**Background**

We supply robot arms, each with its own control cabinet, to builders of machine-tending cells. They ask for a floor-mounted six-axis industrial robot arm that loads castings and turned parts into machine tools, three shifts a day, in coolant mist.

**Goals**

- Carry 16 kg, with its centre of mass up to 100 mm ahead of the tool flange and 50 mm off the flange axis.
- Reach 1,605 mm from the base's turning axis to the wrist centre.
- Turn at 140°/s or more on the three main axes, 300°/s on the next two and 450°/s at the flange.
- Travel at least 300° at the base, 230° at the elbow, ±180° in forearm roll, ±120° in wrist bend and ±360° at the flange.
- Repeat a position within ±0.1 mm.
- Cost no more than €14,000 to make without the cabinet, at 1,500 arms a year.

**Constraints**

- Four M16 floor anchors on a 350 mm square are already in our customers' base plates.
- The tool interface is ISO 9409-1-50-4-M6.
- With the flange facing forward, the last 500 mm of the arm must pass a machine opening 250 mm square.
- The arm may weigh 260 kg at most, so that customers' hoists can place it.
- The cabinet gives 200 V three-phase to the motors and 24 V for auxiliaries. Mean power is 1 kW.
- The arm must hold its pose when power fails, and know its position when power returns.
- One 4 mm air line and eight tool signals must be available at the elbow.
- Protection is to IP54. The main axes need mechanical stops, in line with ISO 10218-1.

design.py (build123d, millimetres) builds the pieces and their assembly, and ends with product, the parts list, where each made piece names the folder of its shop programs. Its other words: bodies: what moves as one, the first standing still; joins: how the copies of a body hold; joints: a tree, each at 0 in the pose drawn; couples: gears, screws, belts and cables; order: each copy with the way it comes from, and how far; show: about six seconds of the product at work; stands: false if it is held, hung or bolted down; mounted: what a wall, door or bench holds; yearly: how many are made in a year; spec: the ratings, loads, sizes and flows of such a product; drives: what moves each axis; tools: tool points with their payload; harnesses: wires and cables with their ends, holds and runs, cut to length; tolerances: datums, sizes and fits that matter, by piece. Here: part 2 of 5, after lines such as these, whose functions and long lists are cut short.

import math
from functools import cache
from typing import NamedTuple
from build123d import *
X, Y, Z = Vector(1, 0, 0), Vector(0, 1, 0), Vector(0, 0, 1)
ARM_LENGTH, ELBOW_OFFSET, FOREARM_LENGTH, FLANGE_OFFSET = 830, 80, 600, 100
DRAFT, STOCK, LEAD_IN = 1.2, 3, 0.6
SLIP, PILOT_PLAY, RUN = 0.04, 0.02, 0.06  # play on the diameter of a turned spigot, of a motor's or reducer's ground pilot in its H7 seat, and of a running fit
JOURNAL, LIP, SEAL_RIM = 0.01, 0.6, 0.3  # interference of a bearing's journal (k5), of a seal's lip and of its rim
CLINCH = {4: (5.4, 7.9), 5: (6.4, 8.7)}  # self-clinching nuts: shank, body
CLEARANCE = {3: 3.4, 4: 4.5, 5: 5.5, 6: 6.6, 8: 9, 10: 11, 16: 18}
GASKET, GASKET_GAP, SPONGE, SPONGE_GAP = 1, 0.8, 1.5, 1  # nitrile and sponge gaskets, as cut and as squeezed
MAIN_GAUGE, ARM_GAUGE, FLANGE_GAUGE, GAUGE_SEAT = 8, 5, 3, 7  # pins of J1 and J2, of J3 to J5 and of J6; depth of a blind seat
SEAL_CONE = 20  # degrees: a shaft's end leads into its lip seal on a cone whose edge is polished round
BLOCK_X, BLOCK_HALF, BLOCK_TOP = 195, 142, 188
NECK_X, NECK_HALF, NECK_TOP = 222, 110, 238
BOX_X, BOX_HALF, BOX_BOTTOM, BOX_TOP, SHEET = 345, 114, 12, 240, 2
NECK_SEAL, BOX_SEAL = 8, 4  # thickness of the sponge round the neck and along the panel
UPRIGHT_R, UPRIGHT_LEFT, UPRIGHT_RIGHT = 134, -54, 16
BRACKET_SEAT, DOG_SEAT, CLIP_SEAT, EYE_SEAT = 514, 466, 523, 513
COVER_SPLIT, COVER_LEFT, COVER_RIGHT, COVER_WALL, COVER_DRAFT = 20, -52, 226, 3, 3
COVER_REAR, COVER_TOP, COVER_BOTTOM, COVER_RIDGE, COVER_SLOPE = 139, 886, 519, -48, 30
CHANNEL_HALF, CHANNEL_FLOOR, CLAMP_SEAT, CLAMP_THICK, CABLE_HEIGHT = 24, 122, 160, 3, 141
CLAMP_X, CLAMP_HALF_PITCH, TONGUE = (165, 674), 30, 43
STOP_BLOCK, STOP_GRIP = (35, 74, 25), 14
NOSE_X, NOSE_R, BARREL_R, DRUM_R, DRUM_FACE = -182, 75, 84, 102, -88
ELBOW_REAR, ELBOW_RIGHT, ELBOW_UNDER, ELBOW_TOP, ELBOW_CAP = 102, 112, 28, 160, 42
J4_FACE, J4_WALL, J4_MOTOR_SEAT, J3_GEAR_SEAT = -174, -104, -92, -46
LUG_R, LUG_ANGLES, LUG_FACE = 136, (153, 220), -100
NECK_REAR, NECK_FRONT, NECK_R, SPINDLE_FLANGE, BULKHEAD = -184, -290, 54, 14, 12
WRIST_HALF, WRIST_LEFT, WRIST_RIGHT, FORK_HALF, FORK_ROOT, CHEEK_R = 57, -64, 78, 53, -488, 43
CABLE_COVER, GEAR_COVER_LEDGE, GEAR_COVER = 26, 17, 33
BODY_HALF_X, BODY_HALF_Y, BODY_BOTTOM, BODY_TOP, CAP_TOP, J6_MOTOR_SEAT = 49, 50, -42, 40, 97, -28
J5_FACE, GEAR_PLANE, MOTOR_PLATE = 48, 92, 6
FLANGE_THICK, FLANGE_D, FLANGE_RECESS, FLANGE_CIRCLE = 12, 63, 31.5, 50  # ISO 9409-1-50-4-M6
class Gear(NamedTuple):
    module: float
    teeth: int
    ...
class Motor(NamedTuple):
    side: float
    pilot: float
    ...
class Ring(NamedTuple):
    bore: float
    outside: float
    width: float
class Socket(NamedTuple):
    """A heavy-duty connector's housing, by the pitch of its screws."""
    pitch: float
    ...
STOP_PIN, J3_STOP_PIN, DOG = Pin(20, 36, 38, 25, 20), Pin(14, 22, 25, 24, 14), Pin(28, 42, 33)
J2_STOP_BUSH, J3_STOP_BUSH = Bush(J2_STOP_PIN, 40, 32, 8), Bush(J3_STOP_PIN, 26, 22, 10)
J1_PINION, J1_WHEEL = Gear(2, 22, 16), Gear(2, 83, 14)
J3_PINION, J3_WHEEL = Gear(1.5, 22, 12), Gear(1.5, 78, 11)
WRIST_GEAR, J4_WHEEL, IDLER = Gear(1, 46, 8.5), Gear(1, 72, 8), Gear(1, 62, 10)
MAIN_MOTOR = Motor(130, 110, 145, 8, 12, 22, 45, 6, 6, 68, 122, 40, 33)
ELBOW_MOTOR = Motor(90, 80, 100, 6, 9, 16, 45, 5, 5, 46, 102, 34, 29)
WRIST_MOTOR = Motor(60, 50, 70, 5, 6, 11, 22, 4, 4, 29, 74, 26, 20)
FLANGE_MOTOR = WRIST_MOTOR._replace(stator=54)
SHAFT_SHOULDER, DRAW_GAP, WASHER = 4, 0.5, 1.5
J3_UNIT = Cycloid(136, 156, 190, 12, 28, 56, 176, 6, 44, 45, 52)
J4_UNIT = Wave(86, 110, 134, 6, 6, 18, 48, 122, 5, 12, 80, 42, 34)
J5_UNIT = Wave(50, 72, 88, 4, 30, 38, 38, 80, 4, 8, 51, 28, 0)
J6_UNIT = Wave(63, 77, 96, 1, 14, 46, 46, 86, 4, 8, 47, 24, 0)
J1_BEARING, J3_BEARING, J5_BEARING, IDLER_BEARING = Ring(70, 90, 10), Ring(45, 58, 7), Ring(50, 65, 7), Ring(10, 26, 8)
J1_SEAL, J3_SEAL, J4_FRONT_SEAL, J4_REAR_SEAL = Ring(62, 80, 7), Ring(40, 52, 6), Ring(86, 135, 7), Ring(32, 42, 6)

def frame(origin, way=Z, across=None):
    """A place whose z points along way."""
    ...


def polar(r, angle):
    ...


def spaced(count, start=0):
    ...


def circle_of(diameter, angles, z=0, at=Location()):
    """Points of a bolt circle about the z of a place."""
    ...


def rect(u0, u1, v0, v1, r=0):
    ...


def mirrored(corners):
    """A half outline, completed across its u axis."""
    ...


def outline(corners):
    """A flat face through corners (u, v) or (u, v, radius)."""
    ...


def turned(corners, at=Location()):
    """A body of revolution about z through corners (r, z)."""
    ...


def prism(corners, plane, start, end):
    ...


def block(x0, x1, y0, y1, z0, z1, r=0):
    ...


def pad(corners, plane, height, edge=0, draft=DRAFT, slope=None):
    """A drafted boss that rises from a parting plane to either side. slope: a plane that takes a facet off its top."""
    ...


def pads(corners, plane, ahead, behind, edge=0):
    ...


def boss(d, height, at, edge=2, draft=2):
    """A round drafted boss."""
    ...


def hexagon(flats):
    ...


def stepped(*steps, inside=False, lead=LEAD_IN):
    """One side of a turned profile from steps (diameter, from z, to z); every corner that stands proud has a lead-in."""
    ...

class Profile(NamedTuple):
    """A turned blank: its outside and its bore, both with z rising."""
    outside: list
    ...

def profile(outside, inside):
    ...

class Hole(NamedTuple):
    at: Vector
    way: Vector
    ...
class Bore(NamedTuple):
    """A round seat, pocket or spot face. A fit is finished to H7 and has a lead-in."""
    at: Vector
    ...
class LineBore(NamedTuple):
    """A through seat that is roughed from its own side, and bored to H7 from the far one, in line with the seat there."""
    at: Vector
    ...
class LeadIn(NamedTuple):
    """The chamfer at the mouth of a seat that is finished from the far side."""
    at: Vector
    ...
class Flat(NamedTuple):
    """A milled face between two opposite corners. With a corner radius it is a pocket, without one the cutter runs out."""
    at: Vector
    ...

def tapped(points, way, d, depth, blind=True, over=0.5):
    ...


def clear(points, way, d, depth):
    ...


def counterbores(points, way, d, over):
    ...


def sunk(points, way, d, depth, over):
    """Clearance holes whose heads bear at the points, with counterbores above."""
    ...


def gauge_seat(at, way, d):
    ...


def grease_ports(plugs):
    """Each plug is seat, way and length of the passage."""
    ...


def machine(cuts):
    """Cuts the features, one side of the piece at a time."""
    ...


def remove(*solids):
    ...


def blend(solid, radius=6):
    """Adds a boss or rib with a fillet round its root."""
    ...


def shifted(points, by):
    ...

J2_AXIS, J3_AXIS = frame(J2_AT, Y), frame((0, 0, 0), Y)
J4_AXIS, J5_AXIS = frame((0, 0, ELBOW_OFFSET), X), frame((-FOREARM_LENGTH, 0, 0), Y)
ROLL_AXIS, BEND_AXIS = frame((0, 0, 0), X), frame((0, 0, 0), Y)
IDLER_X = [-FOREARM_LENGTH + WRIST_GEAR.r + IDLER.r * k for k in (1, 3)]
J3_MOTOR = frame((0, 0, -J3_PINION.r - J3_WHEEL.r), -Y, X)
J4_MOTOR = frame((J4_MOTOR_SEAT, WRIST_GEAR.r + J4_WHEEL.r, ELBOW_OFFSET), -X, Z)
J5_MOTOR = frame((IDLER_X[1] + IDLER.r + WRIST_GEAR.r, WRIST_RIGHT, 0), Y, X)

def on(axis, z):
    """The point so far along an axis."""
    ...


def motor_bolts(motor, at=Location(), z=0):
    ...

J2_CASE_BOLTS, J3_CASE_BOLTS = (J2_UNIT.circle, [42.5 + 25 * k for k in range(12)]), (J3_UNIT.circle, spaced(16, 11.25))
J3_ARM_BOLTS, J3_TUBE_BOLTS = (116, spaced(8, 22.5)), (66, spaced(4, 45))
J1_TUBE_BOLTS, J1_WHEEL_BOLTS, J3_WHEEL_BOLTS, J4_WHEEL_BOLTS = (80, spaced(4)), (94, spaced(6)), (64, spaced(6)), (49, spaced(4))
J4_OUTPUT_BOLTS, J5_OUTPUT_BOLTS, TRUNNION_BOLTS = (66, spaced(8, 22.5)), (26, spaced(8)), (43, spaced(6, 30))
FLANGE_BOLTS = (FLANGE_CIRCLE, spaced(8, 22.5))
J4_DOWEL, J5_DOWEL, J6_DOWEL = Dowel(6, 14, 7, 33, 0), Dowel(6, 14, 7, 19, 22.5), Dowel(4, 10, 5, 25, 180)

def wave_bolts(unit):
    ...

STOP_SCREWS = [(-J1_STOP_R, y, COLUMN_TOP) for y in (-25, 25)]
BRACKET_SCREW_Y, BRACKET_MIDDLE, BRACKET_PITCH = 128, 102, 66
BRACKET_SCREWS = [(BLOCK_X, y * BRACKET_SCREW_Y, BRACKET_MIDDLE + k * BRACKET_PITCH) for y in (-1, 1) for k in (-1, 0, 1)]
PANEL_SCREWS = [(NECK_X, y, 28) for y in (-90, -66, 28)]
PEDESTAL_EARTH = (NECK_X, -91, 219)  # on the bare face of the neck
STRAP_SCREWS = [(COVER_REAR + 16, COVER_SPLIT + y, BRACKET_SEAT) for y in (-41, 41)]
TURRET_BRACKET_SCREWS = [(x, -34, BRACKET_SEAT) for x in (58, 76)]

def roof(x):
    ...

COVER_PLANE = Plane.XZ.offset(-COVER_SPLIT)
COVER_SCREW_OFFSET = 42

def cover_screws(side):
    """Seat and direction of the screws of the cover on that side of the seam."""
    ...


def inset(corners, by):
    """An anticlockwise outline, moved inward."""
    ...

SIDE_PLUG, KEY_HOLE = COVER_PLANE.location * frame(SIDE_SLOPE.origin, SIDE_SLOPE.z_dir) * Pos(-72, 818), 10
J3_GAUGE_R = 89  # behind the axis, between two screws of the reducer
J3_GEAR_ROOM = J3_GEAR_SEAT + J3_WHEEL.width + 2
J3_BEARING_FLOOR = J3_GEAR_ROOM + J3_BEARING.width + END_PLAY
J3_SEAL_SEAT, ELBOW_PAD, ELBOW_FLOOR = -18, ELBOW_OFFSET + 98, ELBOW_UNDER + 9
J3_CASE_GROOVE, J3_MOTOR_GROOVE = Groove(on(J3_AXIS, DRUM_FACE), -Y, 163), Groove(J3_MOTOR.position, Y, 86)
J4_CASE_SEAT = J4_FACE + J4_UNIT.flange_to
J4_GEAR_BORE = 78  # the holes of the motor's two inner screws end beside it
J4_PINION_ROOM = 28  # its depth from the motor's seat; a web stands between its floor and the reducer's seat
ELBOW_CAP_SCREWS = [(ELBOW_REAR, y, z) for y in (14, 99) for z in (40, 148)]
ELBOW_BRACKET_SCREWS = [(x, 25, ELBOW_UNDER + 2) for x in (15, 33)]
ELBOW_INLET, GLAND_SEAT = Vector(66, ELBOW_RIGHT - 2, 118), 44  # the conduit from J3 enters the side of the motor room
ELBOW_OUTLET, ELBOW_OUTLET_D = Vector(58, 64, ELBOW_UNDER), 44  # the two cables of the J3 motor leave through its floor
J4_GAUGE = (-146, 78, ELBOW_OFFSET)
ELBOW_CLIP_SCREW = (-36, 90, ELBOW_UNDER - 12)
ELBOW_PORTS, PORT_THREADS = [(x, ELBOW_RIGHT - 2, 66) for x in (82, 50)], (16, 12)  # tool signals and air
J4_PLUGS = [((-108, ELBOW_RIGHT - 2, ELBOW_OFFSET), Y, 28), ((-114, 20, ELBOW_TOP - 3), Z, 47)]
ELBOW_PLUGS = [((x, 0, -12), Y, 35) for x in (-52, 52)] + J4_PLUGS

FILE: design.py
ELBOW_CUTS = [
    Bore(on(J3_AXIS, DRUM_FACE), -Y, 208, 0, 140, over=4),
    Bore(on(J3_AXIS, DRUM_FACE), -Y, J3_UNIT.pilot, 38, 112, True), Bore(on(J3_AXIS, DRUM_FACE + 38), -Y, 126, J3_GEAR_ROOM - DRUM_FACE - 38),
    Bore(on(J3_AXIS, J3_GEAR_ROOM), -Y, J3_BEARING.outside, J3_BEARING_FLOOR - J3_GEAR_ROOM, fit=True),
    Bore(on(J3_AXIS, J3_BEARING_FLOOR), -Y, J3_SEAL.outside, J3_SEAL_SEAT - J3_BEARING_FLOOR, fit=True), Bore(on(J3_AXIS, J3_SEAL_SEAT), -Y, GLAND_SEAT, 22),
    J3_CASE_GROOVE, *tapped(circle_of(*J3_CASE_BOLTS, DRUM_FACE, J3_AXIS), -Y, 6, 16),
    *tapped([(x, LUG_FACE, z) for x, z in [polar(LUG_R, LUG_ANGLES[0])]], -Y, 8, 12),
    Flat((-66, 0, -135), (66, 0, 0), Y, 4, 10),
    Bore(J3_MOTOR.position, Y, ELBOW_MOTOR.pilot, 4, fit=True), Bore(on(J3_MOTOR, 4), Y, 42, 51), J3_MOTOR_GROOVE,
    *tapped(motor_bolts(ELBOW_MOTOR, J3_MOTOR), Y, 6, 13),
    *(Bore(at, way, 18, 0, over=6) for at, way, _ in J4_PLUGS), *grease_ports(ELBOW_PLUGS),
    Hole((J3_GAUGE_R, DRUM_FACE, 0), -Y, ARM_GAUGE, 32, "ream", True), Hole((J3_GAUGE_R, STOCK, 0), Y, 9, STOCK - DRUM_FACE - 31, blind=True),
    Bore(J4_GAUGE, Y, 12, 0, over=4), gauge_seat(J4_GAUGE, Y, ARM_GAUGE), Bore(ELBOW_INLET, Y, GLAND_SEAT + 10, 0, over=3), Bore(ELBOW_INLET, Y, GLAND_SEAT, 12),
    *(Bore(p, Y, 24, 0, over=3) for p in ELBOW_PORTS), *(Hole(p, Y, d, 9, "tap", fine=True) for p, d in zip(ELBOW_PORTS, PORT_THREADS)),
    Bore(on(J4_AXIS, NOSE_X), -X, 160, 0, 100, over=6), Bore(on(J4_AXIS, NOSE_X), -X, J4_FRONT_SEAL.outside, J4_CASE_SEAT - NOSE_X, 100, True),
    Bore(on(J4_AXIS, J4_CASE_SEAT), -X, J4_UNIT.body, 32, 70, True), Bore(on(J4_AXIS, J4_CASE_SEAT + 32), -X, J4_GEAR_BORE, J4_WALL - J4_CASE_SEAT - 32),
    Bore(on(J4_AXIS, J4_WALL), -X, J4_REAR_SEAL.outside, J4_REAR_SEAL.width, fit=True), Bore(on(J4_AXIS, J4_WALL + J4_REAR_SEAL.width), -X, 35, 10),
    *tapped(circle_of(*wave_bolts(J4_UNIT), J4_CASE_SEAT, J4_AXIS), -X, 5, 10),
    Flat((ELBOW_REAR, 1, 14), (ELBOW_REAR, 126, 174), X, 7, 10), *tapped(ELBOW_CAP_SCREWS, X, 5, 12),
    Flat(J4_MOTOR.position - (0, 31, 31), J4_MOTOR.position + (0, 31, 31), X, 4, 6.5), Bore(J4_MOTOR.position, X, WRIST_MOTOR.pilot, J4_PINION_ROOM, fit=True),
    *tapped(motor_bolts(WRIST_MOTOR, J4_MOTOR), X, 5, 10), *sunk(ELBOW_BRACKET_SCREWS, -Z, 4, ELBOW_FLOOR - ELBOW_UNDER - 2, 2),
    Flat((-70, -40, ELBOW_PAD), (90, 40, ELBOW_PAD), Z, 4), *tapped([(x, y, ELBOW_PAD) for x in (-54, -12) for y in (-20, 20)], Z, 8, 12),
    Bore(ELBOW_OUTLET, -Z, ELBOW_OUTLET_D, 12), Bore(ELBOW_CLIP_SCREW, -Z, 36, 0, over=4), *tapped([ELBOW_CLIP_SCREW], -Z, 5, 11)]


@cache
def elbow_body():
    barrel = turned([(0, NOSE_X - 6), (NOSE_R, NOSE_X - 2), (BARREL_R - 2, -125, 300), (BARREL_R, -70, 300), (BARREL_R - 3, 78, 20), (58, 104, 8), (0, 108)], J4_AXIS)
    with BuildPart() as part:
        add(barrel)
        blend(pads(rect(-67, 1, 140, ELBOW_PAD + STOCK, 6), Plane.XZ, 33, 33, 5))  # equipment pad
        blend(pads([(24, 140), (92, 140), (76, ELBOW_PAD - 1, 8), (60, ELBOW_PAD - 1, 8)], Plane.XZ, 26, 26, 5), 10)
        remove(prism([(-104, 0), (200, 0), (200, 100), (-112, 100)], Plane.XY, -20, 100))
        add(pad(rect(-136, ELBOW_REAR + 6, ELBOW_UNDER, ELBOW_TOP, 14), Plane.XZ, -ELBOW_RIGHT, 8))  # room of the J4 motor
        blend(pad([(0, -40), (110, -40, 30), (130, 10, 40), (130, 102, 24), (98, 156, 24), (0, 156)], Plane.XZ, 72, 8, slope=Plane((0, 100, 72), z_dir=(0, 0.62, 0.78))))
        add(turned([(0, DRUM_FACE - STOCK), (DRUM_R - 2, DRUM_FACE - STOCK, 3), (DRUM_R, 0), (DRUM_R - 1, STOCK), (0, STOCK)], J3_AXIS))
        blend(pads(rect(-48, 48, -123, -40, 14), Plane.XZ, 24, STOCK))
        for angle in LUG_ANGLES:  # stops of J3
            add(pad(rect(84, LUG_R + 17, -17, 17, 16.9), Plane.XZ.rotated((0, -angle, 0)), 80, 4))
            add(pad([(104, -16, 6), (LUG_R + 16, -16, 15.9), (LUG_R + 16, 16, 15.9), (104, 16, 6)], Plane.XZ.rotated((0, -angle, 0)), -LUG_FACE, 2))
        add(pad(rect(-49, -23, ELBOW_UNDER - 16, 34, 4), Plane.XZ, -ELBOW_CLIP_SCREW[1] - 12))
        remove(turned([(0, -95), (75, -95), (73, -53, 3), (60, -53), (59, J3_GEAR_ROOM - STOCK, 3), (0, J3_GEAR_ROOM - STOCK)], J3_AXIS))
    return part.part


@cache
def elbow_cores():
    """The nose and the motor room, each with its print."""
    tip = J4_GEAR_BORE / 2 - 4
    nose = turned([(0, NOSE_X - 66), (51, NOSE_X - 60), (51, -128, 4), (tip, -128), (tip, J4_WALL - STOCK, 4), (0, J4_WALL - STOCK)], J4_AXIS)
    with BuildPart() as room:
        add(prism([(-14, ELBOW_FLOOR, 12), (104, ELBOW_FLOOR, 12), (104, 152, 12), (-20, 152, 20), (-44, 130, 20), (-44, 90, 10), (-22, 70, 10)], Plane.YZ, J4_MOTOR_SEAT + STOCK, 80))
        # The mouth's corners carry the cap's screws; the one beside the motor is tighter, and lets the cutter's holder pass
        add(prism([(8, ELBOW_FLOOR, 30), (104, ELBOW_FLOOR, 27), (104, 152, 30), (8, 152, 30)], Plane.YZ, 70, ELBOW_REAR + 12))
    return nose, room.part


def make_elbow_housing():
    with BuildPart() as part:
        add(elbow_body())
        remove(*elbow_cores())
        machine(ELBOW_CUTS)
    return part.part


ELBOW_CAP_RIM = rect(5, 111, 30, 157, 12)
ELBOW_CAP_HEADS = shifted(ELBOW_CAP_SCREWS, X * 30)
HEAD_ROOM, SEAT_RUN_OUT = 5.5, 19  # the seats of the cap's screws run out through its corners
ELBOW_CAP_SEATS = [Flat(p - out * HEAD_ROOM, p + out * SEAT_RUN_OUT, X, 13, HEAD_ROOM) for p, out in zip(ELBOW_CAP_HEADS, (Vector(0, y, z) for y in (-1, 1) for z in (-1, 1)))]
ELBOW_CAP_CUTS = [Flat((ELBOW_REAR, 0, 25), (ELBOW_REAR, 115, 162), -X, 4), *ELBOW_CAP_SEATS, *clear(ELBOW_CAP_HEADS, X, 5, 30)]


@cache
def elbow_cap_body():
    plane = Plane.YZ.offset(ELBOW_REAR - 2)
    return pad(ELBOW_CAP_RIM, plane, ELBOW_CAP + 2, 10) - pad(rect(10, 106, 35, 152, 38), plane, ELBOW_CAP - 3, 6, 2)


def make_elbow_cap():
    with BuildPart() as part:
        add(elbow_cap_body())
        machine(ELBOW_CAP_CUTS)
    return part.part


# ================================================================ Forearm: round at J4, square at the wrist housing
SPINDLE_FACE = J4_FACE - SPINDLE_FLANGE
FOREARM_HEADS = SPINDLE_FACE - 11
WRIST_BOLTS = [(NECK_FRONT, y * 30, z * 40) for y in (-1, 1) for z in (-1, 1)]
WRIST_DOWELS = [(NECK_FRONT, -52, 0), (NECK_FRONT, 52, 12)]  # a round and a diamond pin, offset so that the wrist fits one way only
FOREARM_PLUG = (-206, -NECK_R, 0)
FOREARM_GAUGE = (-195, NECK_R, 0)
WRIST_GRIP, DRIVER_HOLE = BULKHEAD - 1.5, 16  # a straight driver reaches the wrist's screws between the cheeks, through the root of the fork
DRIVER_HOLES = [(FORK_ROOT, y, z) for _, y, z in WRIST_BOLTS]
FOREARM_CUTS = [
    Flat((NECK_FRONT, -68, -60), (NECK_FRONT, 68, 60), -X, 4), Bore((FOREARM_HEADS, 0, 0), -X, 79, 0, over=5),
    *tapped(WRIST_BOLTS, -X, 8, 20), *(Hole(p, -X, 6, 9, "ream", True) for p in WRIST_DOWELS),
    Flat((NECK_REAR, -60, -60), (NECK_REAR, 60, 60), X, 4), Bore((NECK_REAR, 0, 0), X, J4_UNIT.output, NECK_REAR - SPINDLE_FACE, fit=True),
    Bore((SPINDLE_FACE, 0, 0), X, 36, 15), *clear(circle_of(*J4_OUTPUT_BOLTS, SPINDLE_FACE, ROLL_AXIS), X, 6, 14),
    J4_DOWEL.hole(ROLL_AXIS * Pos(0, 0, SPINDLE_FACE), X), Bore(FOREARM_GAUGE, Y, 12, 0, over=4), gauge_seat(FOREARM_GAUGE, Y, ARM_GAUGE),
    Bore(FOREARM_PLUG, -Y, 12, 0, over=4), *tapped([FOREARM_PLUG], -Y, 6, 8)]


@cache
def forearm_body():
    with BuildPart() as part:
        loft([Plane.YZ.offset(x) * outline(rect(-y, y, -z, z, r)) for x, y, z, r in (
            (NECK_FRONT - STOCK, -WRIST_LEFT + 2, WRIST_HALF, 12), (-232, NECK_R + 3, NECK_R + 1.4, NECK_R + 1), (NECK_REAR + STOCK, NECK_R + 0.2, NECK_R + 0.2, NECK_R))], ruled=True)
        remove(boss(84.5, FOREARM_HEADS - NECK_FRONT, frame((NECK_FRONT - STOCK, 0, 0), X), 2, 1.5))
    return part.part


def make_forearm():
    with BuildPart() as part:
        add(forearm_body())
        machine(FOREARM_CUTS)
    return part.part


# ================================================================ Wrist housing and its two covers
def cheek(rear, r, corner):
    """An outline from a square rear end to a round one about J5."""
    return mirrored([(-FOREARM_LENGTH - r, -r, r), (rear, -r, corner)])


LEFT_OUTLINE = mirrored([(-FOREARM_LENGTH - CHEEK_R, -CHEEK_R, CHEEK_R), (-486, -CHEEK_R, 24), (-462, 2 - WRIST_HALF, 24), (NECK_FRONT - 1, 2 - WRIST_HALF, 9)])
GEAR_CASE_REAR = -372
CABLE_COVER_SCREWS = [(x, WRIST_LEFT, side * z) for x, z in ((-306, 43), (-380, 43), (-458, 42)) for side in (-1, 1)]
GEAR_COVER_SCREWS = [(x, WRIST_RIGHT, z) for x in (-384, -490, -570) for z in (-50, 50)] + circle_of(100, (150, 210), WRIST_RIGHT, J5_AXIS)
MOTOR_PLATE_SCREWS = [(x * 36, y * 34, 0) for x in (-1, 1) for y in (-1, 1)]
MOTOR_PLATE_PINS, MOTOR_WINDOW = [(10, y * 38, 0) for y in (-1, 1)], (35.5, 31.5)  # a round and a diamond pin set the first mesh
IDLER_SEATS = [(x, WRIST_RIGHT, 0) for x in IDLER_X]
FOREARM_CLIP_SCREWS = [(-335, 7.5, 16), (-505, WRIST_LEFT, -6)]
WRIST_EARTH = (-484, WRIST_LEFT, 20)
J5_GAUGE = (28, 30)  # behind and above the axis, under the cable cover
J5_GAUGE_MOUTH = (J5_GAUGE[0] - FOREARM_LENGTH, WRIST_LEFT, J5_GAUGE[1])  # a plug shuts it after mastering
J5_BORES = [Bore(on(J5_AXIS, WRIST_RIGHT), Y, J5_UNIT.body, WRIST_RIGHT - FORK_HALF + 1, fit=True), LineBore(on(J5_AXIS, -FORK_HALF), Y, J5_BEARING.outside, 1 - FORK_HALF - WRIST_LEFT)]
WRIST_HOUSING_CUTS = [
    Flat((-650, WRIST_LEFT, -60), (-280, WRIST_LEFT, 60), -Y, 4),
    Bore(on(J5_AXIS, WRIST_LEFT), -Y, J5_BEARING.outside - 0.6, 1 - FORK_HALF - WRIST_LEFT), LeadIn(on(J5_AXIS, WRIST_LEFT), -Y, J5_BEARING.outside),
    *tapped(CABLE_COVER_SCREWS, -Y, 5, 10), Bore(FOREARM_CLIP_SCREWS[0], -Y, 20, 0, over=4), *tapped(FOREARM_CLIP_SCREWS[:1], -Y, 5, 11),
    *tapped(FOREARM_CLIP_SCREWS[1:], -Y, 5, 11, blind=False), *tapped([WRIST_EARTH], -Y, 5, 11),
    Hole(J5_GAUGE_MOUTH, -Y, ARM_GAUGE, -FORK_HALF - WRIST_LEFT, "ream"),
    Flat((-660, WRIST_RIGHT, -60), (-365, WRIST_RIGHT, 60), Y, 4),
    *J5_BORES,
    Flat(*(J5_MOTOR.position + (k * MOTOR_WINDOW[0], -22, k * MOTOR_WINDOW[1]) for k in (-1, 1)), Y, 22.5, 6.5),
    *(Hole((J5_MOTOR * Pos(p)).position, Y, 6, 9, "ream", True) for p in MOTOR_PLATE_PINS),
    *tapped(circle_of(*wave_bolts(J5_UNIT), WRIST_RIGHT, J5_AXIS), Y, 4, 10), *tapped(GEAR_COVER_SCREWS, Y, 4, 10),
    *tapped([(J5_MOTOR * Pos(p)).position for p in MOTOR_PLATE_SCREWS], Y, 4, 10),
    *(Bore(p, Y, 12, 5, fit=True) for p in IDLER_SEATS), *tapped(shifted(IDLER_SEATS, Y * -5), Y, 5, 13),
    Flat((NECK_FRONT, -70, -60), (NECK_FRONT, 70, 60), X, 6), Bore((NECK_FRONT, 0, 0), X, 60, BULKHEAD + 1),
    *(Bore(p, -X, DRIVER_HOLE, 13, over=3) for p in DRIVER_HOLES), *(Bore(p, -X, DRIVER_HOLE, 0, over=6) for p in shifted(WRIST_BOLTS, X * -WRIST_GRIP)),
    *clear(WRIST_BOLTS, X, 8, BULKHEAD), *(Hole(p, X, 6, 8, "ream", True) for p in WRIST_DOWELS)]


@cache
def wrist_housing_body():
    with BuildPart() as part:
        add(pad(rect(FORK_ROOT, NECK_FRONT + 5, -WRIST_HALF, WRIST_HALF, 5), Plane.XZ, -WRIST_LEFT - 2, 3))
        add(pad(rect(FORK_ROOT, NECK_FRONT + 5, -WRIST_HALF, WRIST_HALF, 5), Plane.XZ, WRIST_LEFT - 1, 3))
        add(pad(inset(LEFT_OUTLINE, -1), Plane.XZ, STOCK - WRIST_LEFT))
        add(pad(cheek(GEAR_CASE_REAR, WRIST_HALF, 12), Plane.XZ, -WRIST_RIGHT - STOCK))
    return part.part


@cache
def wrist_housing_cores():
    """The gap of the fork, and the motor room with its print through the left side."""
    gap = pads(rect(-700, FORK_ROOT - 1, -85, 85, 8), Plane.XZ, FORK_HALF, FORK_HALF, 4)
    with BuildPart() as room:
        add(prism(rect(FORK_ROOT + 8, NECK_FRONT - BULKHEAD, -49, 49, 5), Plane.XZ, -57, 48))
        add(pad(rect(-474, -316, -36, 36, 14), Plane.XZ.offset(40), 60))
        remove(boss(22, 56, frame(Vector(FOREARM_CLIP_SCREWS[0]) + Y * 53, -Y), 2, 3))
    return gap, room.part


def make_wrist_housing():
    with BuildPart() as part:
        add(wrist_housing_body())
        remove(*wrist_housing_cores())
        machine(WRIST_HOUSING_CUTS)
    return part.part


CABLE_COVER_GRIPS = (4, 4, 16, 16, 16, 16)
LABEL_FIELD = [(-573, 11, 3), (-573, -17, 3), (-452, -17, 6), (-432, -33, 6), (-400, -33, 6), (-400, -18, 8), (-430, 11, 6)]
CABLE_COVER_HEADS = [Vector(p) - Y * grip for p, grip in zip(CABLE_COVER_SCREWS, CABLE_COVER_GRIPS)]
CABLE_COVER_CUTS = [Flat((-650, WRIST_LEFT, -60), (-285, WRIST_LEFT, 60), Y, 3),
                    *(cut for p, grip in zip(CABLE_COVER_HEADS, CABLE_COVER_GRIPS) for cut in sunk([p], -Y, 5, grip, 12))]


@cache
def cable_cover_body():
    plane, height = Plane.XZ.offset(-WRIST_LEFT - 2), CABLE_COVER + 2
    ramp = Plane((-343, 0, height), z_dir=(0.34, 0, 1))
    with BuildPart() as room:
        add(pad(inset(LEFT_OUTLINE, 5), plane, height - 4.5, 2, 2, ramp.offset(-4.5)))
        for x, y, z in CABLE_COVER_SCREWS:
            remove(pad(rect(x - 10, x + (10 if x < -320 else 22), *sorted((z * 0.77, z * 1.6)), 9), plane.offset(height), -height - 1, draft=2))
    return pad(LEFT_OUTLINE, plane, height, 6, slope=ramp) - room.part - pad(LABEL_FIELD, plane.offset(height), -0.8, draft=20)


def make_wrist_cable_cover():
    with BuildPart() as part:
        add(cable_cover_body())
        machine(CABLE_COVER_CUTS)
    return part.part


GEAR_COVER_RIM, GEAR_COVER_ROOM = cheek(GEAR_CASE_REAR - 1, WRIST_HALF - 1, 11), cheek(-384, 45.5, 7)
GEAR_COVER_HEADS = shifted(GEAR_COVER_SCREWS, Y * GEAR_COVER_LEDGE)
J5_PLUGS = [(x, WRIST_RIGHT + GEAR_COVER + 5, 0) for x in (-620, -416)]
GEAR_COVER_CUTS = [Flat((-660, WRIST_RIGHT, -60), (-365, WRIST_RIGHT, 60), -Y, 3), *sunk(GEAR_COVER_HEADS, Y, 4, GEAR_COVER_LEDGE, 2),
                   *(Bore(p, Y, 20, 0, over=2) for p in J5_PLUGS), *tapped(J5_PLUGS, Y, 8, 9, blind=False)]


@cache
def gear_cover_body():
    plane = Plane.XZ.offset(2 - WRIST_RIGHT)
    with BuildPart() as part:
        add(pad(GEAR_COVER_RIM, plane, -GEAR_COVER_LEDGE - 3, 2))
        blend(pad(cheek(-392, 43, 30), plane, -GEAR_COVER - 3, 8, 3), 3)
        for p in J5_PLUGS:
            add(boss(19, 6, frame(Vector(p) - Y * 5, Y), 1, 5))
        remove(pad(GEAR_COVER_ROOM, plane, -15.5, 1, 2), pad(cheek(-398, 37, 25), plane, -GEAR_COVER + 1.5, 3, 3))
    return part.part


def make_wrist_gear_cover():
    with BuildPart() as part:
        add(gear_cover_body())
        machine(GEAR_COVER_CUTS)
    return part.part


# ================================================================ Tilting body and motor cap (origin at the wrist centre, flange toward -z)
CAP_SCREWS = [(x * 38, y * 38, BODY_TOP) for x in (-1, 1) for y in (-1, 1)]
CAP_GRIP, TRUNNION_PILOT = 42, 36.5
MOTOR_CAP_RIM = rect(-BODY_HALF_X - 1.5, BODY_HALF_X + 1.5, -BODY_HALF_Y, BODY_HALF_Y, 14)
J5_PILOTS = [Bore(on(BEND_AXIS, BODY_HALF_Y), Y, J5_UNIT.output, BODY_HALF_Y - J5_FACE, fit=True), Bore(on(BEND_AXIS, -BODY_HALF_Y), -Y, TRUNNION_PILOT, 11, fit=True)]
TILTING_BODY_CUTS = [
    Flat((-56, -56, BODY_TOP), (56, 56, BODY_TOP), Z, 4), Flat((-33, -33, J6_MOTOR_SEAT), (33, 33, J6_MOTOR_SEAT), Z, 4, 9), *tapped(CAP_SCREWS, Z, 4, 9),
    Flat((-56, -56, BODY_BOTTOM), (56, 56, BODY_BOTTOM), -Z, 4), Bore((0, 0, BODY_BOTTOM), -Z, FLANGE_MOTOR.pilot, 18, fit=True),
    *tapped(circle_of(*wave_bolts(J6_UNIT), BODY_BOTTOM), -Z, 4, 10),
    *tapped(motor_bolts(FLANGE_MOTOR, z=BODY_BOTTOM), -Z, 5, J6_MOTOR_SEAT - BODY_BOTTOM, blind=False),
    Flat((-56, BODY_HALF_Y, -48), (56, BODY_HALF_Y, 48), Y, 5), J5_PILOTS[0],
    *clear(circle_of(*J5_OUTPUT_BOLTS, J5_FACE, BEND_AXIS), Y, 5, 9), Hole(J5_DOWEL.on(BEND_AXIS, J5_FACE), Y, J5_DOWEL.d, 10, "ream"),
    Flat((-56, -BODY_HALF_Y, -48), (56, -BODY_HALF_Y, 48), -Y, 5), J5_PILOTS[1], gauge_seat((-J5_GAUGE[1], -BODY_HALF_Y, J5_GAUGE[0]), -Y, ARM_GAUGE),
    Bore(on(BEND_AXIS, J5_FACE - 6), -Y, 35.5, 0, over=4), *tapped(circle_of(*TRUNNION_BOLTS, -BODY_HALF_Y, BEND_AXIS), -Y, 3, 10, blind=False)]


@cache
def tilting_body_body():
    plane, height = Plane.XY.offset(BODY_TOP + 2), BODY_TOP - BODY_BOTTOM + 4
    outside = pad(rect(-BODY_HALF_X - 1.5, BODY_HALF_X + 1.5, -BODY_HALF_Y - 4, BODY_HALF_Y + 4, 16), plane, -height)
    return outside - pad(rect(-44, 44, -42, 41, 29), plane, J6_MOTOR_SEAT - BODY_TOP, 2, 1.5)


def make_tilting_body():
    with BuildPart() as part:
        add(tilting_body_body())
        machine(TILTING_BODY_CUTS)
    return part.part


MOTOR_CAP_CUTS = [Flat((-55, -55, BODY_TOP), (55, 55, BODY_TOP), -Z, 3), *sunk(shifted(CAP_SCREWS, Z * CAP_GRIP), Z, 4, CAP_GRIP, 16)]


@cache
def motor_cap_body():
    plane, height = Plane.XY.offset(BODY_TOP - 2), CAP_TOP - BODY_TOP + 2
    return pad(MOTOR_CAP_RIM, plane, height, 12) - pad(rect(-45, 45, -44.5, 44.5, 35), plane, height - 5, 8, 1.5)


def make_motor_cap():
    with BuildPart() as part:
        add(motor_cap_body())
        machine(MOTOR_CAP_CUTS)
    return part.part


# ================================================================ Gaskets, cut from sheet
class Gasket(NamedTuple):
    thick: float
    rim: list
    window: list = []
    holes: list = []  # (u, v, diameter)


GEAR_COVER_GASKET = Gasket(GASKET, GEAR_COVER_RIM, inset(GEAR_COVER_ROOM, 1), [(x, z, CLEARANCE[4]) for x, _, z in GEAR_COVER_SCREWS])
MOTOR_CAP_GASKET = Gasket(GASKET, MOTOR_CAP_RIM, rect(-45, 45, -44.5, 44.5, 35), [(x, y, CLEARANCE[4]) for x, y, _ in CAP_SCREWS])
ELBOW_CAP_GASKET = Gasket(GASKET, ELBOW_CAP_RIM, rect(10, 105, 36, 152, 38), [(y, z, CLEARANCE[5]) for _, y, z in ELBOW_CAP_SCREWS])
# Closed-cell sponge is soft enough for the cable cover's unscrewed nose to squeeze it; a washer round each screw sets the gap.
CABLE_COVER_GASKET = Gasket(SPONGE, LEFT_OUTLINE, mirrored([(6 - FOREARM_LENGTH - CHEEK_R, 6 - CHEEK_R, CHEEK_R - 6), (-500, 6 - CHEEK_R, 24), (-476, -33, 24), (-299, -33, 6)]),
                            [(x, z, 10.5) for x, _, z in CABLE_COVER_SCREWS])
BOX_INSIDE, BOX_CEILING, NECK_GRIP = BOX_HALF - SHEET, BOX_TOP - SHEET, 6.5
BOX_GASKET = Gasket(BOX_SEAL, rect(NECK_X, BOX_X, BOX_BOTTOM, BOX_CEILING, 1), rect(NECK_X + 7, BOX_X - 8, BOX_BOTTOM + 8, BOX_CEILING - 8, 3))
NECK_GASKET = Gasket(NECK_SEAL, mirrored([(BOX_CEILING, BOX_INSIDE, 2), (BOX_BOTTOM, BOX_INSIDE, 1), (BOX_BOTTOM, NECK_HALF - NECK_GRIP, 1), (NECK_TOP - NECK_GRIP, NECK_HALF - NECK_GRIP, 6)]))


def gasket(sizes):
    with BuildPart() as part:
        with BuildSketch():
            add(outline(sizes.rim))
            if sizes.window:
                add(outline(sizes.window), mode=Mode.SUBTRACT)
            for u, v, d in sizes.holes:
                with Locations((u, v)):
                    Circle(d / 2, mode=Mode.SUBTRACT)
        extrude(amount=sizes.thick)
    return part.part


def make_gear_cover_gasket():
    return gasket(GEAR_COVER_GASKET)


def make_motor_cap_gasket():
    return gasket(MOTOR_CAP_GASKET)


def make_elbow_cap_gasket():
    return gasket(ELBOW_CAP_GASKET)


def make_cable_cover_gasket():
    return gasket(CABLE_COVER_GASKET)


def make_box_gasket():
    return gasket(BOX_GASKET)


def make_neck_gasket():
    return gasket(NECK_GASKET)


# ================================================================ Gears: 16MnCr5, hobbed, case-hardened and ground to ISO 1328 grade 6 (11 m/s at the most)
def tooth_gaps(gear, z0, z1):
    """What the hob takes from a blank: involute gaps of 20 degrees, one of them on +x."""
    base, root, rim = gear.r * math.cos(math.radians(20)), gear.r - 1.25 * gear.module, gear.tip + 0.2

    def half_gap(r):
        involute = [math.tan(a) - a for a in (math.acos(min(base / r, 1)), math.radians(20))]
        return math.degrees((math.pi * gear.module / 2 + gear.backlash) / (2 * gear.r) + involute[0] - involute[1])

    def flank(side):
        foot, *curve = (Vector(*polar(r, side * half_gap(r)), z0) for r in (root, max(root, base), gear.r + 0.1 * gear.module, rim))
        return [Edge.make_three_point_arc(*curve), *([Edge.make_line(foot, curve[0])] if base > root else [])], foot, curve[-1]

    (left, a, b), (right, c, d) = flank(1), flank(-1)
    gap = Solid.extrude(Face(Wire([*left, *right, Edge.make_line(a, c), Edge.make_line(b, d)])), Z * (z1 - z0))
    return [gap.moved(Rot(0, 0, angle)) for angle in spaced(gear.teeth)]

class Pinion(NamedTuple):
    """A gear with a hub, keyed on a motor's shaft and drawn against its shoulder; z counts from the motor's flange."""
    gear: Gear
    motor: Motor
    hub: float

    @property
    def end(self):
        return self.motor.reach + DRAW_GAP

    @property
    def teeth_from(self):
        return self.end - self.gear.width

    @property
    def bore(self):
        return self.motor.shaft + 0.02

    @property
    def keyway(self):  # DIN 6885
        return self.motor.shaft / 2 + self.motor.key / 2 - 0.2

    def blank(self, stock=0):
        return Profile(stepped((self.hub, SHAFT_SHOULDER, self.teeth_from), (2 * self.gear.tip, self.teeth_from, self.end), lead=0.4),
                       stepped((self.bore - 2 * stock, SHAFT_SHOULDER, self.end), inside=True, lead=0.4 + stock))


class Wheel(NamedTuple):
    """A ring gear on a pilot, bolted to a reducer's input."""
    gear: Gear
    bore: float
    bolts: tuple
    bolt: int

    @property
    def grip(self):
        return self.gear.width - self.bolt

    @property
    def cuts(self):
        return counterbores(circle_of(*self.bolts, self.grip), Z, self.bolt, self.bolt + 0.5) + clear(circle_of(*self.bolts), -Z, self.bolt, self.grip)

    def blank(self, stock=0):
        return Profile(stepped((2 * self.gear.tip, 0, self.gear.width), lead=0.4), stepped((self.bore - 2 * stock, 0, self.gear.width), inside=True, lead=LEAD_IN + stock))


J1_DRIVER, J3_DRIVER, WRIST_DRIVER = Pinion(J1_PINION, MAIN_MOTOR, 36), Pinion(J3_PINION, ELBOW_MOTOR, 27), Pinion(WRIST_GEAR, WRIST_MOTOR, 21)
J1_CENTRE, J3_CENTRE, J4_CENTRE = Wheel(J1_WHEEL, 78, J1_WHEEL_BOLTS, 5), Wheel(J3_WHEEL, 51, J3_WHEEL_BOLTS, 4), Wheel(J4_WHEEL, 38, J4_WHEEL_BOLTS, 4)
IDLER_LIP, IDLER_SEAT = 1.5, IDLER_BEARING.outside + 0.025  # the bearing is bonded in with retaining compound


def idler_blank(stock=0):
    return Profile(stepped((2 * IDLER.tip, 0, IDLER.width), lead=0.4),
                   stepped((23, 0, IDLER_LIP), (IDLER_SEAT - 2 * stock, IDLER_LIP, IDLER.width), inside=True, lead=0.4))


def pinion(sizes):
    with BuildPart() as part:
        add(sizes.blank().solid())
        remove(block(0, sizes.keyway, -sizes.motor.key / 2, sizes.motor.key / 2, 0, sizes.end))
        add(tooth_gaps(sizes.gear, sizes.teeth_from, sizes.end), mode=Mode.SUBTRACT)
    return part.part


def wheel(sizes):
    with BuildPart() as part:
        add(sizes.blank().solid())
        machine(sizes.cuts)
        add(tooth_gaps(sizes.gear, 0, sizes.gear.width), mode=Mode.SUBTRACT)
    return part.part


def make_j1_pinion():
    return pinion(J1_DRIVER)


def make_j3_pinion():
    return pinion(J3_DRIVER)


def make_wrist_gear():
    return pinion(WRIST_DRIVER)


def make_j1_centre_gear():
    return wheel(J1_CENTRE)


def make_j3_centre_gear():
    return wheel(J3_CENTRE)


def make_j4_centre_gear():
    return wheel(J4_CENTRE)


def make_idler_gear():
    with BuildPart() as part:
        add(idler_blank().solid())
        add(tooth_gaps(IDLER, 0, IDLER.width), mode=Mode.SUBTRACT)
    return part.part


# ================================================================ Turned pieces
J1_TUBE_FLANGE, J3_TUBE_FLANGE, SPINDLE_SPIGOT, TRUNNION_LENGTH = 5, 5, 3, 15
J3_TUBE_BORE, SPINDLE_BORE, TRUNNION_BORE = 34, 26, 30
TRUNNION_FLOAT = 0.24  # on the diameter: the bearing centres the trunnion before it is screwed tight; seats and pilots leave it under 0.12 off the axis
CABLE_DRUM, DRUM_WINDOW, DRUM_TIE = (36, TRUNNION_LENGTH, 35), 9, 23  # the J6 lead winds on the trunnion's end, is tied there and enters by a window
J1_TRACK, J3_TRACK = (J1_SEAL.bore, J1_TUBE_FLANGE, 148), (J3_SEAL.bore - SLIP, 0, 137)  # ground faces: diameter, from, to
SPINDLE_TRACKS, TRUNNION_TRACK = [(J4_UNIT.output - SLIP, -SPINDLE_FLANGE, 0), (J4_REAR_SEAL.bore, SPINDLE_SPIGOT, 84)], (J5_BEARING.bore + JOURNAL, 0, 13)
J1_TUBE_CUTS = clear(circle_of(*J1_TUBE_BOLTS), -Z, 5, J1_TUBE_FLANGE)
J3_TUBE_CUTS = clear(circle_of(*J3_TUBE_BOLTS, -J3_TUBE_FLANGE), -Z, 6, J3_TUBE_FLANGE)
SPINDLE_CUTS = clear(circle_of(*J4_OUTPUT_BOLTS, -SPINDLE_FLANGE), -Z, 6, SPINDLE_FLANGE) + [Hole(J4_DOWEL.on(z=-SPINDLE_FLANGE), -Z, J4_DOWEL.d, SPINDLE_FLANGE, "ream")]
TRUNNION_CUTS = clear(circle_of(*TRUNNION_BOLTS, TRUNNION_LENGTH), Z, 3, TRUNNION_LENGTH) + [Flat((-21, DRUM_WINDOW, DRUM_TIE - 5), (21, DRUM_WINDOW, DRUM_TIE + 3), Y, 10, 3.5)]
DRUM_TIE_HOLES = [Hole((-CABLE_DRUM[0] / 2, 0, DRUM_TIE + z), -X, 3, 4) for z in (-3.5, 3.5)]
IDLER_SHOULDER = GEAR_PLANE - WRIST_RIGHT + IDLER_LIP - 1
IDLER_POST_END = IDLER_SHOULDER + IDLER_BEARING.width - 0.3
IDLER_POST = Profile(stepped((12 - SLIP, -4.5, 0), (15, 0, IDLER_SHOULDER), (IDLER_BEARING.bore - SLIP / 2, IDLER_SHOULDER, IDLER_POST_END), lead=0.4),
                     [(CLEARANCE[5] / 2, -4.5), (CLEARANCE[5] / 2, IDLER_POST_END)])
TOOL_FLANGE = Profile(stepped((FLANGE_D, 0, FLANGE_THICK), (30 - SLIP, FLANGE_THICK, FLANGE_THICK + 3)),
                      stepped((FLANGE_RECESS, 0, 6), (0, 6, FLANGE_THICK + 3), inside=True)[:3] + [(0, 6), (0, FLANGE_THICK + 3)])
FLANGE_SINK = 5
TOOL_FLANGE_CUTS = [*sunk(circle_of(*FLANGE_BOLTS, FLANGE_SINK), -Z, 4, FLANGE_THICK - FLANGE_SINK, FLANGE_SINK + 0.5),
                    *tapped(circle_of(FLANGE_CIRCLE, spaced(4, 45)), -Z, 6, FLANGE_THICK, blind=False), Hole((FLANGE_CIRCLE / 2, 0, 0), -Z, 6, 7, "ream", True),
                    J6_DOWEL.hole(Pos(0, 0, FLANGE_THICK), Z)]


def unground(track, stock):
    return track[0] + 2 * stock, *track[1:]


def coned(blank, under):
    """The far end, tapered until it is so much under the seal's track."""
    r, end = blank.outside[-2][0], blank.outside[-1][1]
    return blank._replace(outside=[*blank.outside[:-2], (r, end - round(under / 2 / math.tan(math.radians(SEAL_CONE)), 1)), (r - under / 2, end)])


def j1_tube_blank(stock=0):
    return coned(profile([(96 - SLIP, 0, J1_TUBE_FLANGE), unground(J1_TRACK, stock)], [(55, 0, J1_TRACK[2])]), 2 + 2 * stock)


def j3_tube_blank(stock=0):
    return coned(profile([(80, -J3_TUBE_FLANGE, 0), unground(J3_TRACK, stock)], [(J3_TUBE_BORE, -J3_TUBE_FLANGE, J3_TRACK[2])]), 3 + 2 * stock)


def spindle_blank(stock=0):
    flange, stem = (unground(track, stock) for track in SPINDLE_TRACKS)
    return coned(profile([flange, (44 - SLIP, 0, SPINDLE_SPIGOT), stem], [(SPINDLE_BORE, -SPINDLE_FLANGE, stem[2])]), 3 + 2 * stock)


def trunnion_blank(stock=0):
    return Profile(stepped((TRUNNION_PILOT - TRUNNION_FLOAT, -3, 0), unground(TRUNNION_TRACK, stock), (54, TRUNNION_TRACK[2], TRUNNION_LENGTH), CABLE_DRUM, lead=0.4),
                   stepped((TRUNNION_BORE, -3, CABLE_DRUM[2]), inside=True))


def lathed(blank, cuts=()):
    with BuildPart() as part:
        add(blank.solid())
        if cuts:
            machine(cuts)
    return part.part


def make_j1_cable_tube():
    return lathed(j1_tube_blank(), J1_TUBE_CUTS)


def make_j3_cable_tube():
    return lathed(j3_tube_blank(), J3_TUBE_CUTS)


def make_j4_spindle():
    return lathed(spindle_blank(), SPINDLE_CUTS)


def make_j5_trunnion():
    return lathed(trunnion_blank(), TRUNNION_CUTS + DRUM_TIE_HOLES)


def make_idler_post():
    return lathed(IDLER_POST)


def make_j1_stop_dog():
    return lathed(DOG.blank())


def make_stop_pin():
    return lathed(STOP_PIN.blank(), STOP_PIN.cuts)


def make_j3_stop_pin():
    return lathed(J3_STOP_PIN.blank(), J3_STOP_PIN.cuts)


def make_j2_stop_bush():
    return lathed(J2_STOP_BUSH.blank())


def make_j3_stop_bush():
    return lathed(J3_STOP_BUSH.blank())


def make_tool_flange():
    return lathed(TOOL_FLANGE, TOOL_FLANGE_CUTS)


# ================================================================ Milled pieces
STOP_BLOCK_CUTS = [*sunk([(0, y, STOP_GRIP) for _, y, _ in STOP_SCREWS], Z, 10, STOP_GRIP, 11.5), Bore((0, 0, STOP_BLOCK[2]), Z, STOP_PIN.d, STOP_BLOCK[2] + 0.5, fit=True)]
J5_PLATE, J5_PLATE_CORNER = (88, 88, MOTOR_PLATE), 7
J5_PLATE_CUTS = [Bore((0, 0, 0), -Z, WRIST_MOTOR.pilot, MOTOR_PLATE + 0.5, fit=True), *tapped(motor_bolts(WRIST_MOTOR), -Z, 5, MOTOR_PLATE, blind=False),
                 *clear(MOTOR_PLATE_SCREWS, -Z, 4, MOTOR_PLATE), *(Hole(p, -Z, 6, MOTOR_PLATE, "ream") for p in MOTOR_PLATE_PINS)]
STRAP_EDGE, POST_FLATS = 8, 13
COVER_GAP = COVER_WALL + STRAP_EDGE * math.tan(math.radians(COVER_DRAFT))  # from a cover's outside to the steel behind it
POST_LENGTH = round(COVER_RIGHT - COVER_GAP - UPRIGHT_RIGHT, 1)
POST_CUTS = tapped([(0, 0, 0)], -Z, 8, 15) + tapped([(0, 0, POST_LENGTH)], Z, 4, 9)


def make_cover_post():
    with BuildPart() as part:
        extrude(outline(hexagon(POST_FLATS)), POST_LENGTH)
        machine(POST_CUTS)
    return part.part


def make_j1_stop_block():
    with BuildPart() as part:
        Box(*STOP_BLOCK, align=(Align.CENTER, Align.CENTER, Align.MIN))
        machine(STOP_BLOCK_CUTS)
    return part.part


def make_j5_motor_plate():
    with BuildPart() as part:
        with BuildSketch():
            RectangleRounded(*J5_PLATE[:2], J5_PLATE_CORNER)
        extrude(amount=MOTOR_PLATE)
        machine(J5_PLATE_CUTS)
    return part.part


# ================================================================ Sheet pieces
class Strip(NamedTuple):
    """A bent sheet: the corners of its mid-line on a plane, how far it reaches along that plane's normal, and what is cut out of it."""
    path: list
    plane: Plane
    start: float
    end: float
    thick: float
    holes: list = []  # (point, way, diameter) or (point, way, width, height, corner radius), cut by laser
    nuts: list = []  # self-clinching: (point, way, thread)

    @property
    def cutouts(self):
        return self.holes + [(at, way, CLINCH[d][0]) for at, way, d in self.nuts]

    def side(self, way):
        """The corners of one face; the inner bend radius is one thickness."""
        points, corners = [Vector(p) for p in self.path], []
        runs = [(b - a).normalized() for a, b in zip(points, points[1:])]
        for p, a, b in zip(points, runs[:1] + runs, runs + runs[-1:]):
            q, turn = p + Z.cross(a + b) * (way * self.thick / 2 / (1 + a.dot(b))), a.cross(b).Z * way
            corners.append((q.X, q.Y, 0 if abs(turn) < 1e-6 else self.thick * (1 if turn > 0 else 2)))
        return corners


def clinched(points, way, d):
    return [(Vector(p), way, d) for p in points]


def folded(strip):
    with BuildPart() as part:
        add(prism(strip.side(1) + strip.side(-1)[::-1], strip.plane, strip.start, strip.end))
        for at, way, *size in strip.cutouts:
            with BuildSketch(Plane(frame(at, way))):
                Circle(size[0] / 2) if len(size) == 1 else RectangleRounded(*size)
            extrude(amount=strip.thick + 0.1, both=True, mode=Mode.SUBTRACT)
    return part.part


HALF_SHEET = SHEET / 2
PANEL_FLOOR, PANEL_HALF = BOX_BOTTOM + SHEET, BOX_HALF - 2 * SHEET - 0.5
BOX_SIDE_SCREWS = [(NECK_X + 12, y * (BOX_HALF + SHEET), BRACKET_MIDDLE + z) for y in (-1, 1) for z in (-22, 22)]
BOX_TOP_SCREWS = [(BOX_X - 15, y, BOX_TOP) for y in (-80, 0, 80)]
BOX_REAR_SCREWS = [(BOX_X, 98, z) for z in (50, 200)]
POWER_SOCKET, SIGNAL_SOCKET, BATTERY_AT = (BOX_X, -18, 72), (BOX_X, 18, 134), (BOX_X, 0, 198)
PANEL_PORTS = [(BOX_X, -88, z) for z in (112, 146)]  # tool signals and air
POWER_HOUSING, SIGNAL_HOUSING = Socket(130), Socket(83)  # sizes 24 B and 10 B
BATTERY_HOLES, BATTERY_CAP_HOLES = [(x * 66, y * 12) for x in (-1, 1) for y in (-1, 1)], [(-66, 0), (66, 0)]
RATING_PLATE, RATING_PLATE_AT = (50, 24, 0.5), (249, -BOX_HALF, 190)
KEY_HOLES = [(BOX_X, y, z) for _, y, z in [*PANEL_SCREWS, PEDESTAL_EARTH]]  # a driver reaches the panel's screws through these
EARTH_STUD = (BOX_X - 34, -66, PANEL_FLOOR)
EARTH_BAR, EARTH_BAR_AT, EARTH_WAYS, EARTH_PITCH = (70, 12, 12), Pos(284, 10, PANEL_FLOOR), 11, 6
EARTH_BAR_FEET, EARTH_BAR_FOOT = [(-42, 0, 0), (42, 0, 0)], 3
BOARD_SIZE, BOARD_PITCH, BOARD_LIFT, BOARD_THICK, STANDOFF_D = (100, 70), (90, 60), 8, 1.6, 4.2
BOARD_AT = Pos(282, 70, PANEL_FLOOR + BOARD_LIFT)
BOARD_SOCKETS = {"J1": (-20, -16), "J2": (6, 20), "J3": (28, 20), "J4": (6, -16)}
ENCODER_PINS = [net for k in range(1, 7) for net in (f"ENC{k}", "GND", "+6V", "SCREEN", f"SD{k}_P", f"SD{k}_N")]
CONTROLLER_PINS = ["+24V_IN", "+24V_IN", *(net for net in ENCODER_PINS if "SD" in net), "GND", "GND"]
BOARD_HOLES = [(x * BOARD_PITCH[0] / 2, y * BOARD_PITCH[1] / 2) for x in (-1, 1) for y in (-1, 1)]
BOARD_POSTS = [(BOARD_AT * Pos(x, y, -BOARD_LIFT)).position for x, y in BOARD_HOLES]
CABLE_BRACKET_FEET, CABLE_BRACKET_CLIP = [(x, y, 0) for x, y, _ in TURRET_BRACKET_SCREWS], Vector(24, -15, 58)
BOX_BRACKET_AT = Pos(NECK_X - 6, 0, PANEL_FLOOR)
FLOOR_NUTS = shifted([EARTH_STUD, *((BOX_BRACKET_AT * Pos(p)).position for p in CABLE_BRACKET_FEET), *shifted(EARTH_BAR_FEET, EARTH_BAR_AT.position)], Z * -SHEET)


def on_panel(at, holes, out=0):
    return [(frame(at, X) * Pos(u, v, out)).position for u, v in holes]


CONNECTOR_BOX = Strip(
    [(HALF_SHEET - BOX_HALF, BOX_BOTTOM), (HALF_SHEET - BOX_HALF, BOX_TOP - HALF_SHEET), (BOX_HALF, BOX_TOP - HALF_SHEET)], Plane.YZ, NECK_X - NECK_SEAL, BOX_X + 1, SHEET,
    [(p, Z, 5) for p in BOX_TOP_SCREWS], clinched(shifted(BOX_SIDE_SCREWS[:2], Y * 2 * SHEET), Y, 4))
BOX_SIDE = Strip(
    [(NECK_X - NECK_SEAL, BOX_HALF - HALF_SHEET), (BOX_X + HALF_SHEET, BOX_HALF - HALF_SHEET), (BOX_X + HALF_SHEET, 90)], Plane.XY, BOX_BOTTOM, BOX_TOP - SHEET - 0.3, SHEET,
    [(p, X, 5) for p in BOX_REAR_SCREWS], clinched(shifted(BOX_SIDE_SCREWS[2:], Y * -2 * SHEET), -Y, 4))
CONNECTOR_PANEL = Strip(
    [(NECK_X + HALF_SHEET, 38), (NECK_X + HALF_SHEET, BOX_BOTTOM + HALF_SHEET), (BOX_X - HALF_SHEET, BOX_BOTTOM + HALF_SHEET),
     (BOX_X - HALF_SHEET, BOX_TOP - 3 * HALF_SHEET), (BOX_X - 24, BOX_TOP - 3 * HALF_SHEET)], Plane.XZ, -PANEL_HALF, PANEL_HALF, SHEET,
    [*((p, X, 6) for p in [*PANEL_SCREWS, PEDESTAL_EARTH]), *((p, X, KEY_HOLE) for p in KEY_HOLES), *((p, Z, CLEARANCE[5]) for p in FLOOR_NUTS),
     (POWER_SOCKET, X, 2 * POWER_HOUSING.insert + 2, 35, 4), (SIGNAL_SOCKET, X, 2 * SIGNAL_HOUSING.insert + 2, 35, 4),
     (BATTERY_AT, X, 117, 33, 4), *((p, X, d + 0.4) for p, d in zip(PANEL_PORTS, PORT_THREADS)),
     *((p, Z, STANDOFF_D) for p in BOARD_POSTS)],
    clinched(shifted(BOX_REAR_SCREWS + on_panel(POWER_SOCKET, POWER_HOUSING.holes) + on_panel(SIGNAL_SOCKET, SIGNAL_HOUSING.holes)
                     + on_panel(BATTERY_AT, BATTERY_HOLES + BATTERY_CAP_HOLES), X * -SHEET), -X, 4) + clinched(shifted(BOX_TOP_SCREWS, Z * -2 * SHEET), -Z, 4))
BOX_BRACKET = Strip(
    [(BLOCK_X + HALF_SHEET, 138), (BLOCK_X + HALF_SHEET, BOX_HALF + HALF_SHEET), (256, BOX_HALF + HALF_SHEET)], Plane.XY, -74, 74, SHEET,
    [*(((x, y, z - BRACKET_MIDDLE), X, 7) for x, y, z in BRACKET_SCREWS[3:]), *(((x, y, z - BRACKET_MIDDLE), Y, 5) for x, y, z in BOX_SIDE_SCREWS[2:])])
CABLE_BRACKET = Strip(
    [(-42, 1.5), (CABLE_BRACKET_CLIP.Y - 1.5, 1.5), (CABLE_BRACKET_CLIP.Y - 1.5, 72)], Plane.YZ, 14, 86, 3,
    [(p, Z, 5.5) for p in CABLE_BRACKET_FEET], clinched([CABLE_BRACKET_CLIP - Y * 3], -Y, 5))
CABLE_BRACKET_NOTCH = (48, 44, 5)  # x, z and corner: the arm overhangs the cable tube
ELBOW_BRACKET_CLIP = Vector(34, 7.5, ELBOW_OFFSET - 16)
ELBOW_BRACKET = Strip(
    [(32, ELBOW_FLOOR + 1.5), (ELBOW_BRACKET_CLIP.Y + 1.5, ELBOW_FLOOR + 1.5), (ELBOW_BRACKET_CLIP.Y + 1.5, 72)], Plane.YZ, 6, 43, 3, [],
    clinched([(x, y, ELBOW_FLOOR + 3) for x, y, _ in ELBOW_BRACKET_SCREWS], Z, 4) + clinched([ELBOW_BRACKET_CLIP + Y * 3], Y, 5))
STRAP_HALF, STRAP_THICK = COVER_SCREW_OFFSET + STRAP_EDGE, 2
STRAP_INSET = COVER_WALL + STRAP_HALF * math.tan(math.radians(COVER_DRAFT)) + STRAP_THICK / 2
COVER_STRAP = Strip(
    [(COVER_REAR + 27, BRACKET_SEAT + STRAP_THICK / 2), (COVER_REAR - STRAP_INSET, BRACKET_SEAT + STRAP_THICK / 2), (COVER_REAR - STRAP_INSET, COVER_TOP - 56),
     (COVER_REAR - 56, COVER_TOP - STRAP_INSET), (COVER_RIDGE + 16, COVER_TOP - STRAP_INSET),
     *((x + STRAP_INSET * math.sin(math.radians(COVER_SLOPE)), z - STRAP_INSET * math.cos(math.radians(COVER_SLOPE))) for x, z in (roof(COVER_RIDGE - 16), roof(-114)))],
    COVER_PLANE, -STRAP_HALF, STRAP_HALF, STRAP_THICK, [(p, Z, 7) for p in STRAP_SCREWS],
    [(at - way * (COVER_GAP + STRAP_THICK), -way, 4) for side in (-1, 1) for at, way in cover_screws(side)])
CLAMP_PLATE = mirrored([(-18, -39, 3), (18, -39, 3), (18, -20, 3), (TONGUE + 10, -20, 4)])
STRIP_HALF, STRIP_LENGTH = CHANNEL_HALF - 2, CLAMP_X[1] - CLAMP_X[0] - 44
STRIP_OUTLINE, STRIP_HOLE = rect(-STRIP_LENGTH / 2, STRIP_LENGTH / 2, -STRIP_HALF, STRIP_HALF, 3), 6
STRIP_HOLES = [(side * ((CLAMP_X[1] - CLAMP_X[0]) / 2 - TONGUE), 0) for side in (-1, 1)]


def make_connector_box():
    return folded(CONNECTOR_BOX)


def make_box_side():
    return folded(BOX_SIDE)


def make_connector_panel():
    return folded(CONNECTOR_PANEL)


def make_box_bracket():
    return folded(BOX_BRACKET)


def make_cable_bracket():
    with BuildPart() as part:
        add(folded(CABLE_BRACKET))
        remove(prism(rect(0, CABLE_BRACKET_NOTCH[0], -10, *CABLE_BRACKET_NOTCH[1:]), Plane.XZ, 0, 50))
    return part.part


def make_elbow_cable_bracket():
    return folded(ELBOW_BRACKET)


def make_cover_strap():
    return folded(COVER_STRAP)


CLAMP_PLATE_HOLES = [(0, -CLAMP_HALF_PITCH, CLEARANCE[6]), (0, CLAMP_HALF_PITCH, CLEARANCE[6]), (TONGUE, 0, CLINCH[5][0])]


def make_clamp_plate():
    with BuildPart() as part:
        with BuildSketch():
            add(outline(CLAMP_PLATE))
            for x, y, d in CLAMP_PLATE_HOLES:
                with Locations((x, y)):
                    Circle(d / 2, mode=Mode.SUBTRACT)
        extrude(amount=CLAMP_THICK)
    return part.part


def make_arm_cable_strip():
    with BuildPart() as part:
        with BuildSketch():
            add(outline(STRIP_OUTLINE))
            with Locations(*STRIP_HOLES):
                Circle(STRIP_HOLE / 2, mode=Mode.SUBTRACT)
        extrude(amount=SHEET)
    return part.part


def make_encoder_board():
    with BuildPart() as part:
        with BuildSketch():
            Rectangle(*BOARD_SIZE)
            with Locations(*BOARD_HOLES):
                Circle(1.6, mode=Mode.SUBTRACT)
        extrude(amount=BOARD_THICK)
    return part.part


# ================================================================ Bought servo motors (flange on z = 0, shaft toward +z, sockets toward +x)
def journal(m):
    """The motor's two ball bearings."""
    return Ring(m.shaft + 4, round(1.8 * m.shaft + 8), m.flange)


def motor_sockets(m):
    """Mouth and direction of the power socket and of the encoder socket."""
    end = -m.stator - m.brake
    if m.side > 60:
        return (Vector(m.side / 2 + 9, 0, 20 - m.stator), X), (Vector(0.36 * m.side + 9, 0, end - m.encoder / 2), X)
    return (Vector(m.side / 2 + 4, 9, 14 - m.stator), -Z), (Vector(m.side / 2 - 3, -9, end - 7), -Z)
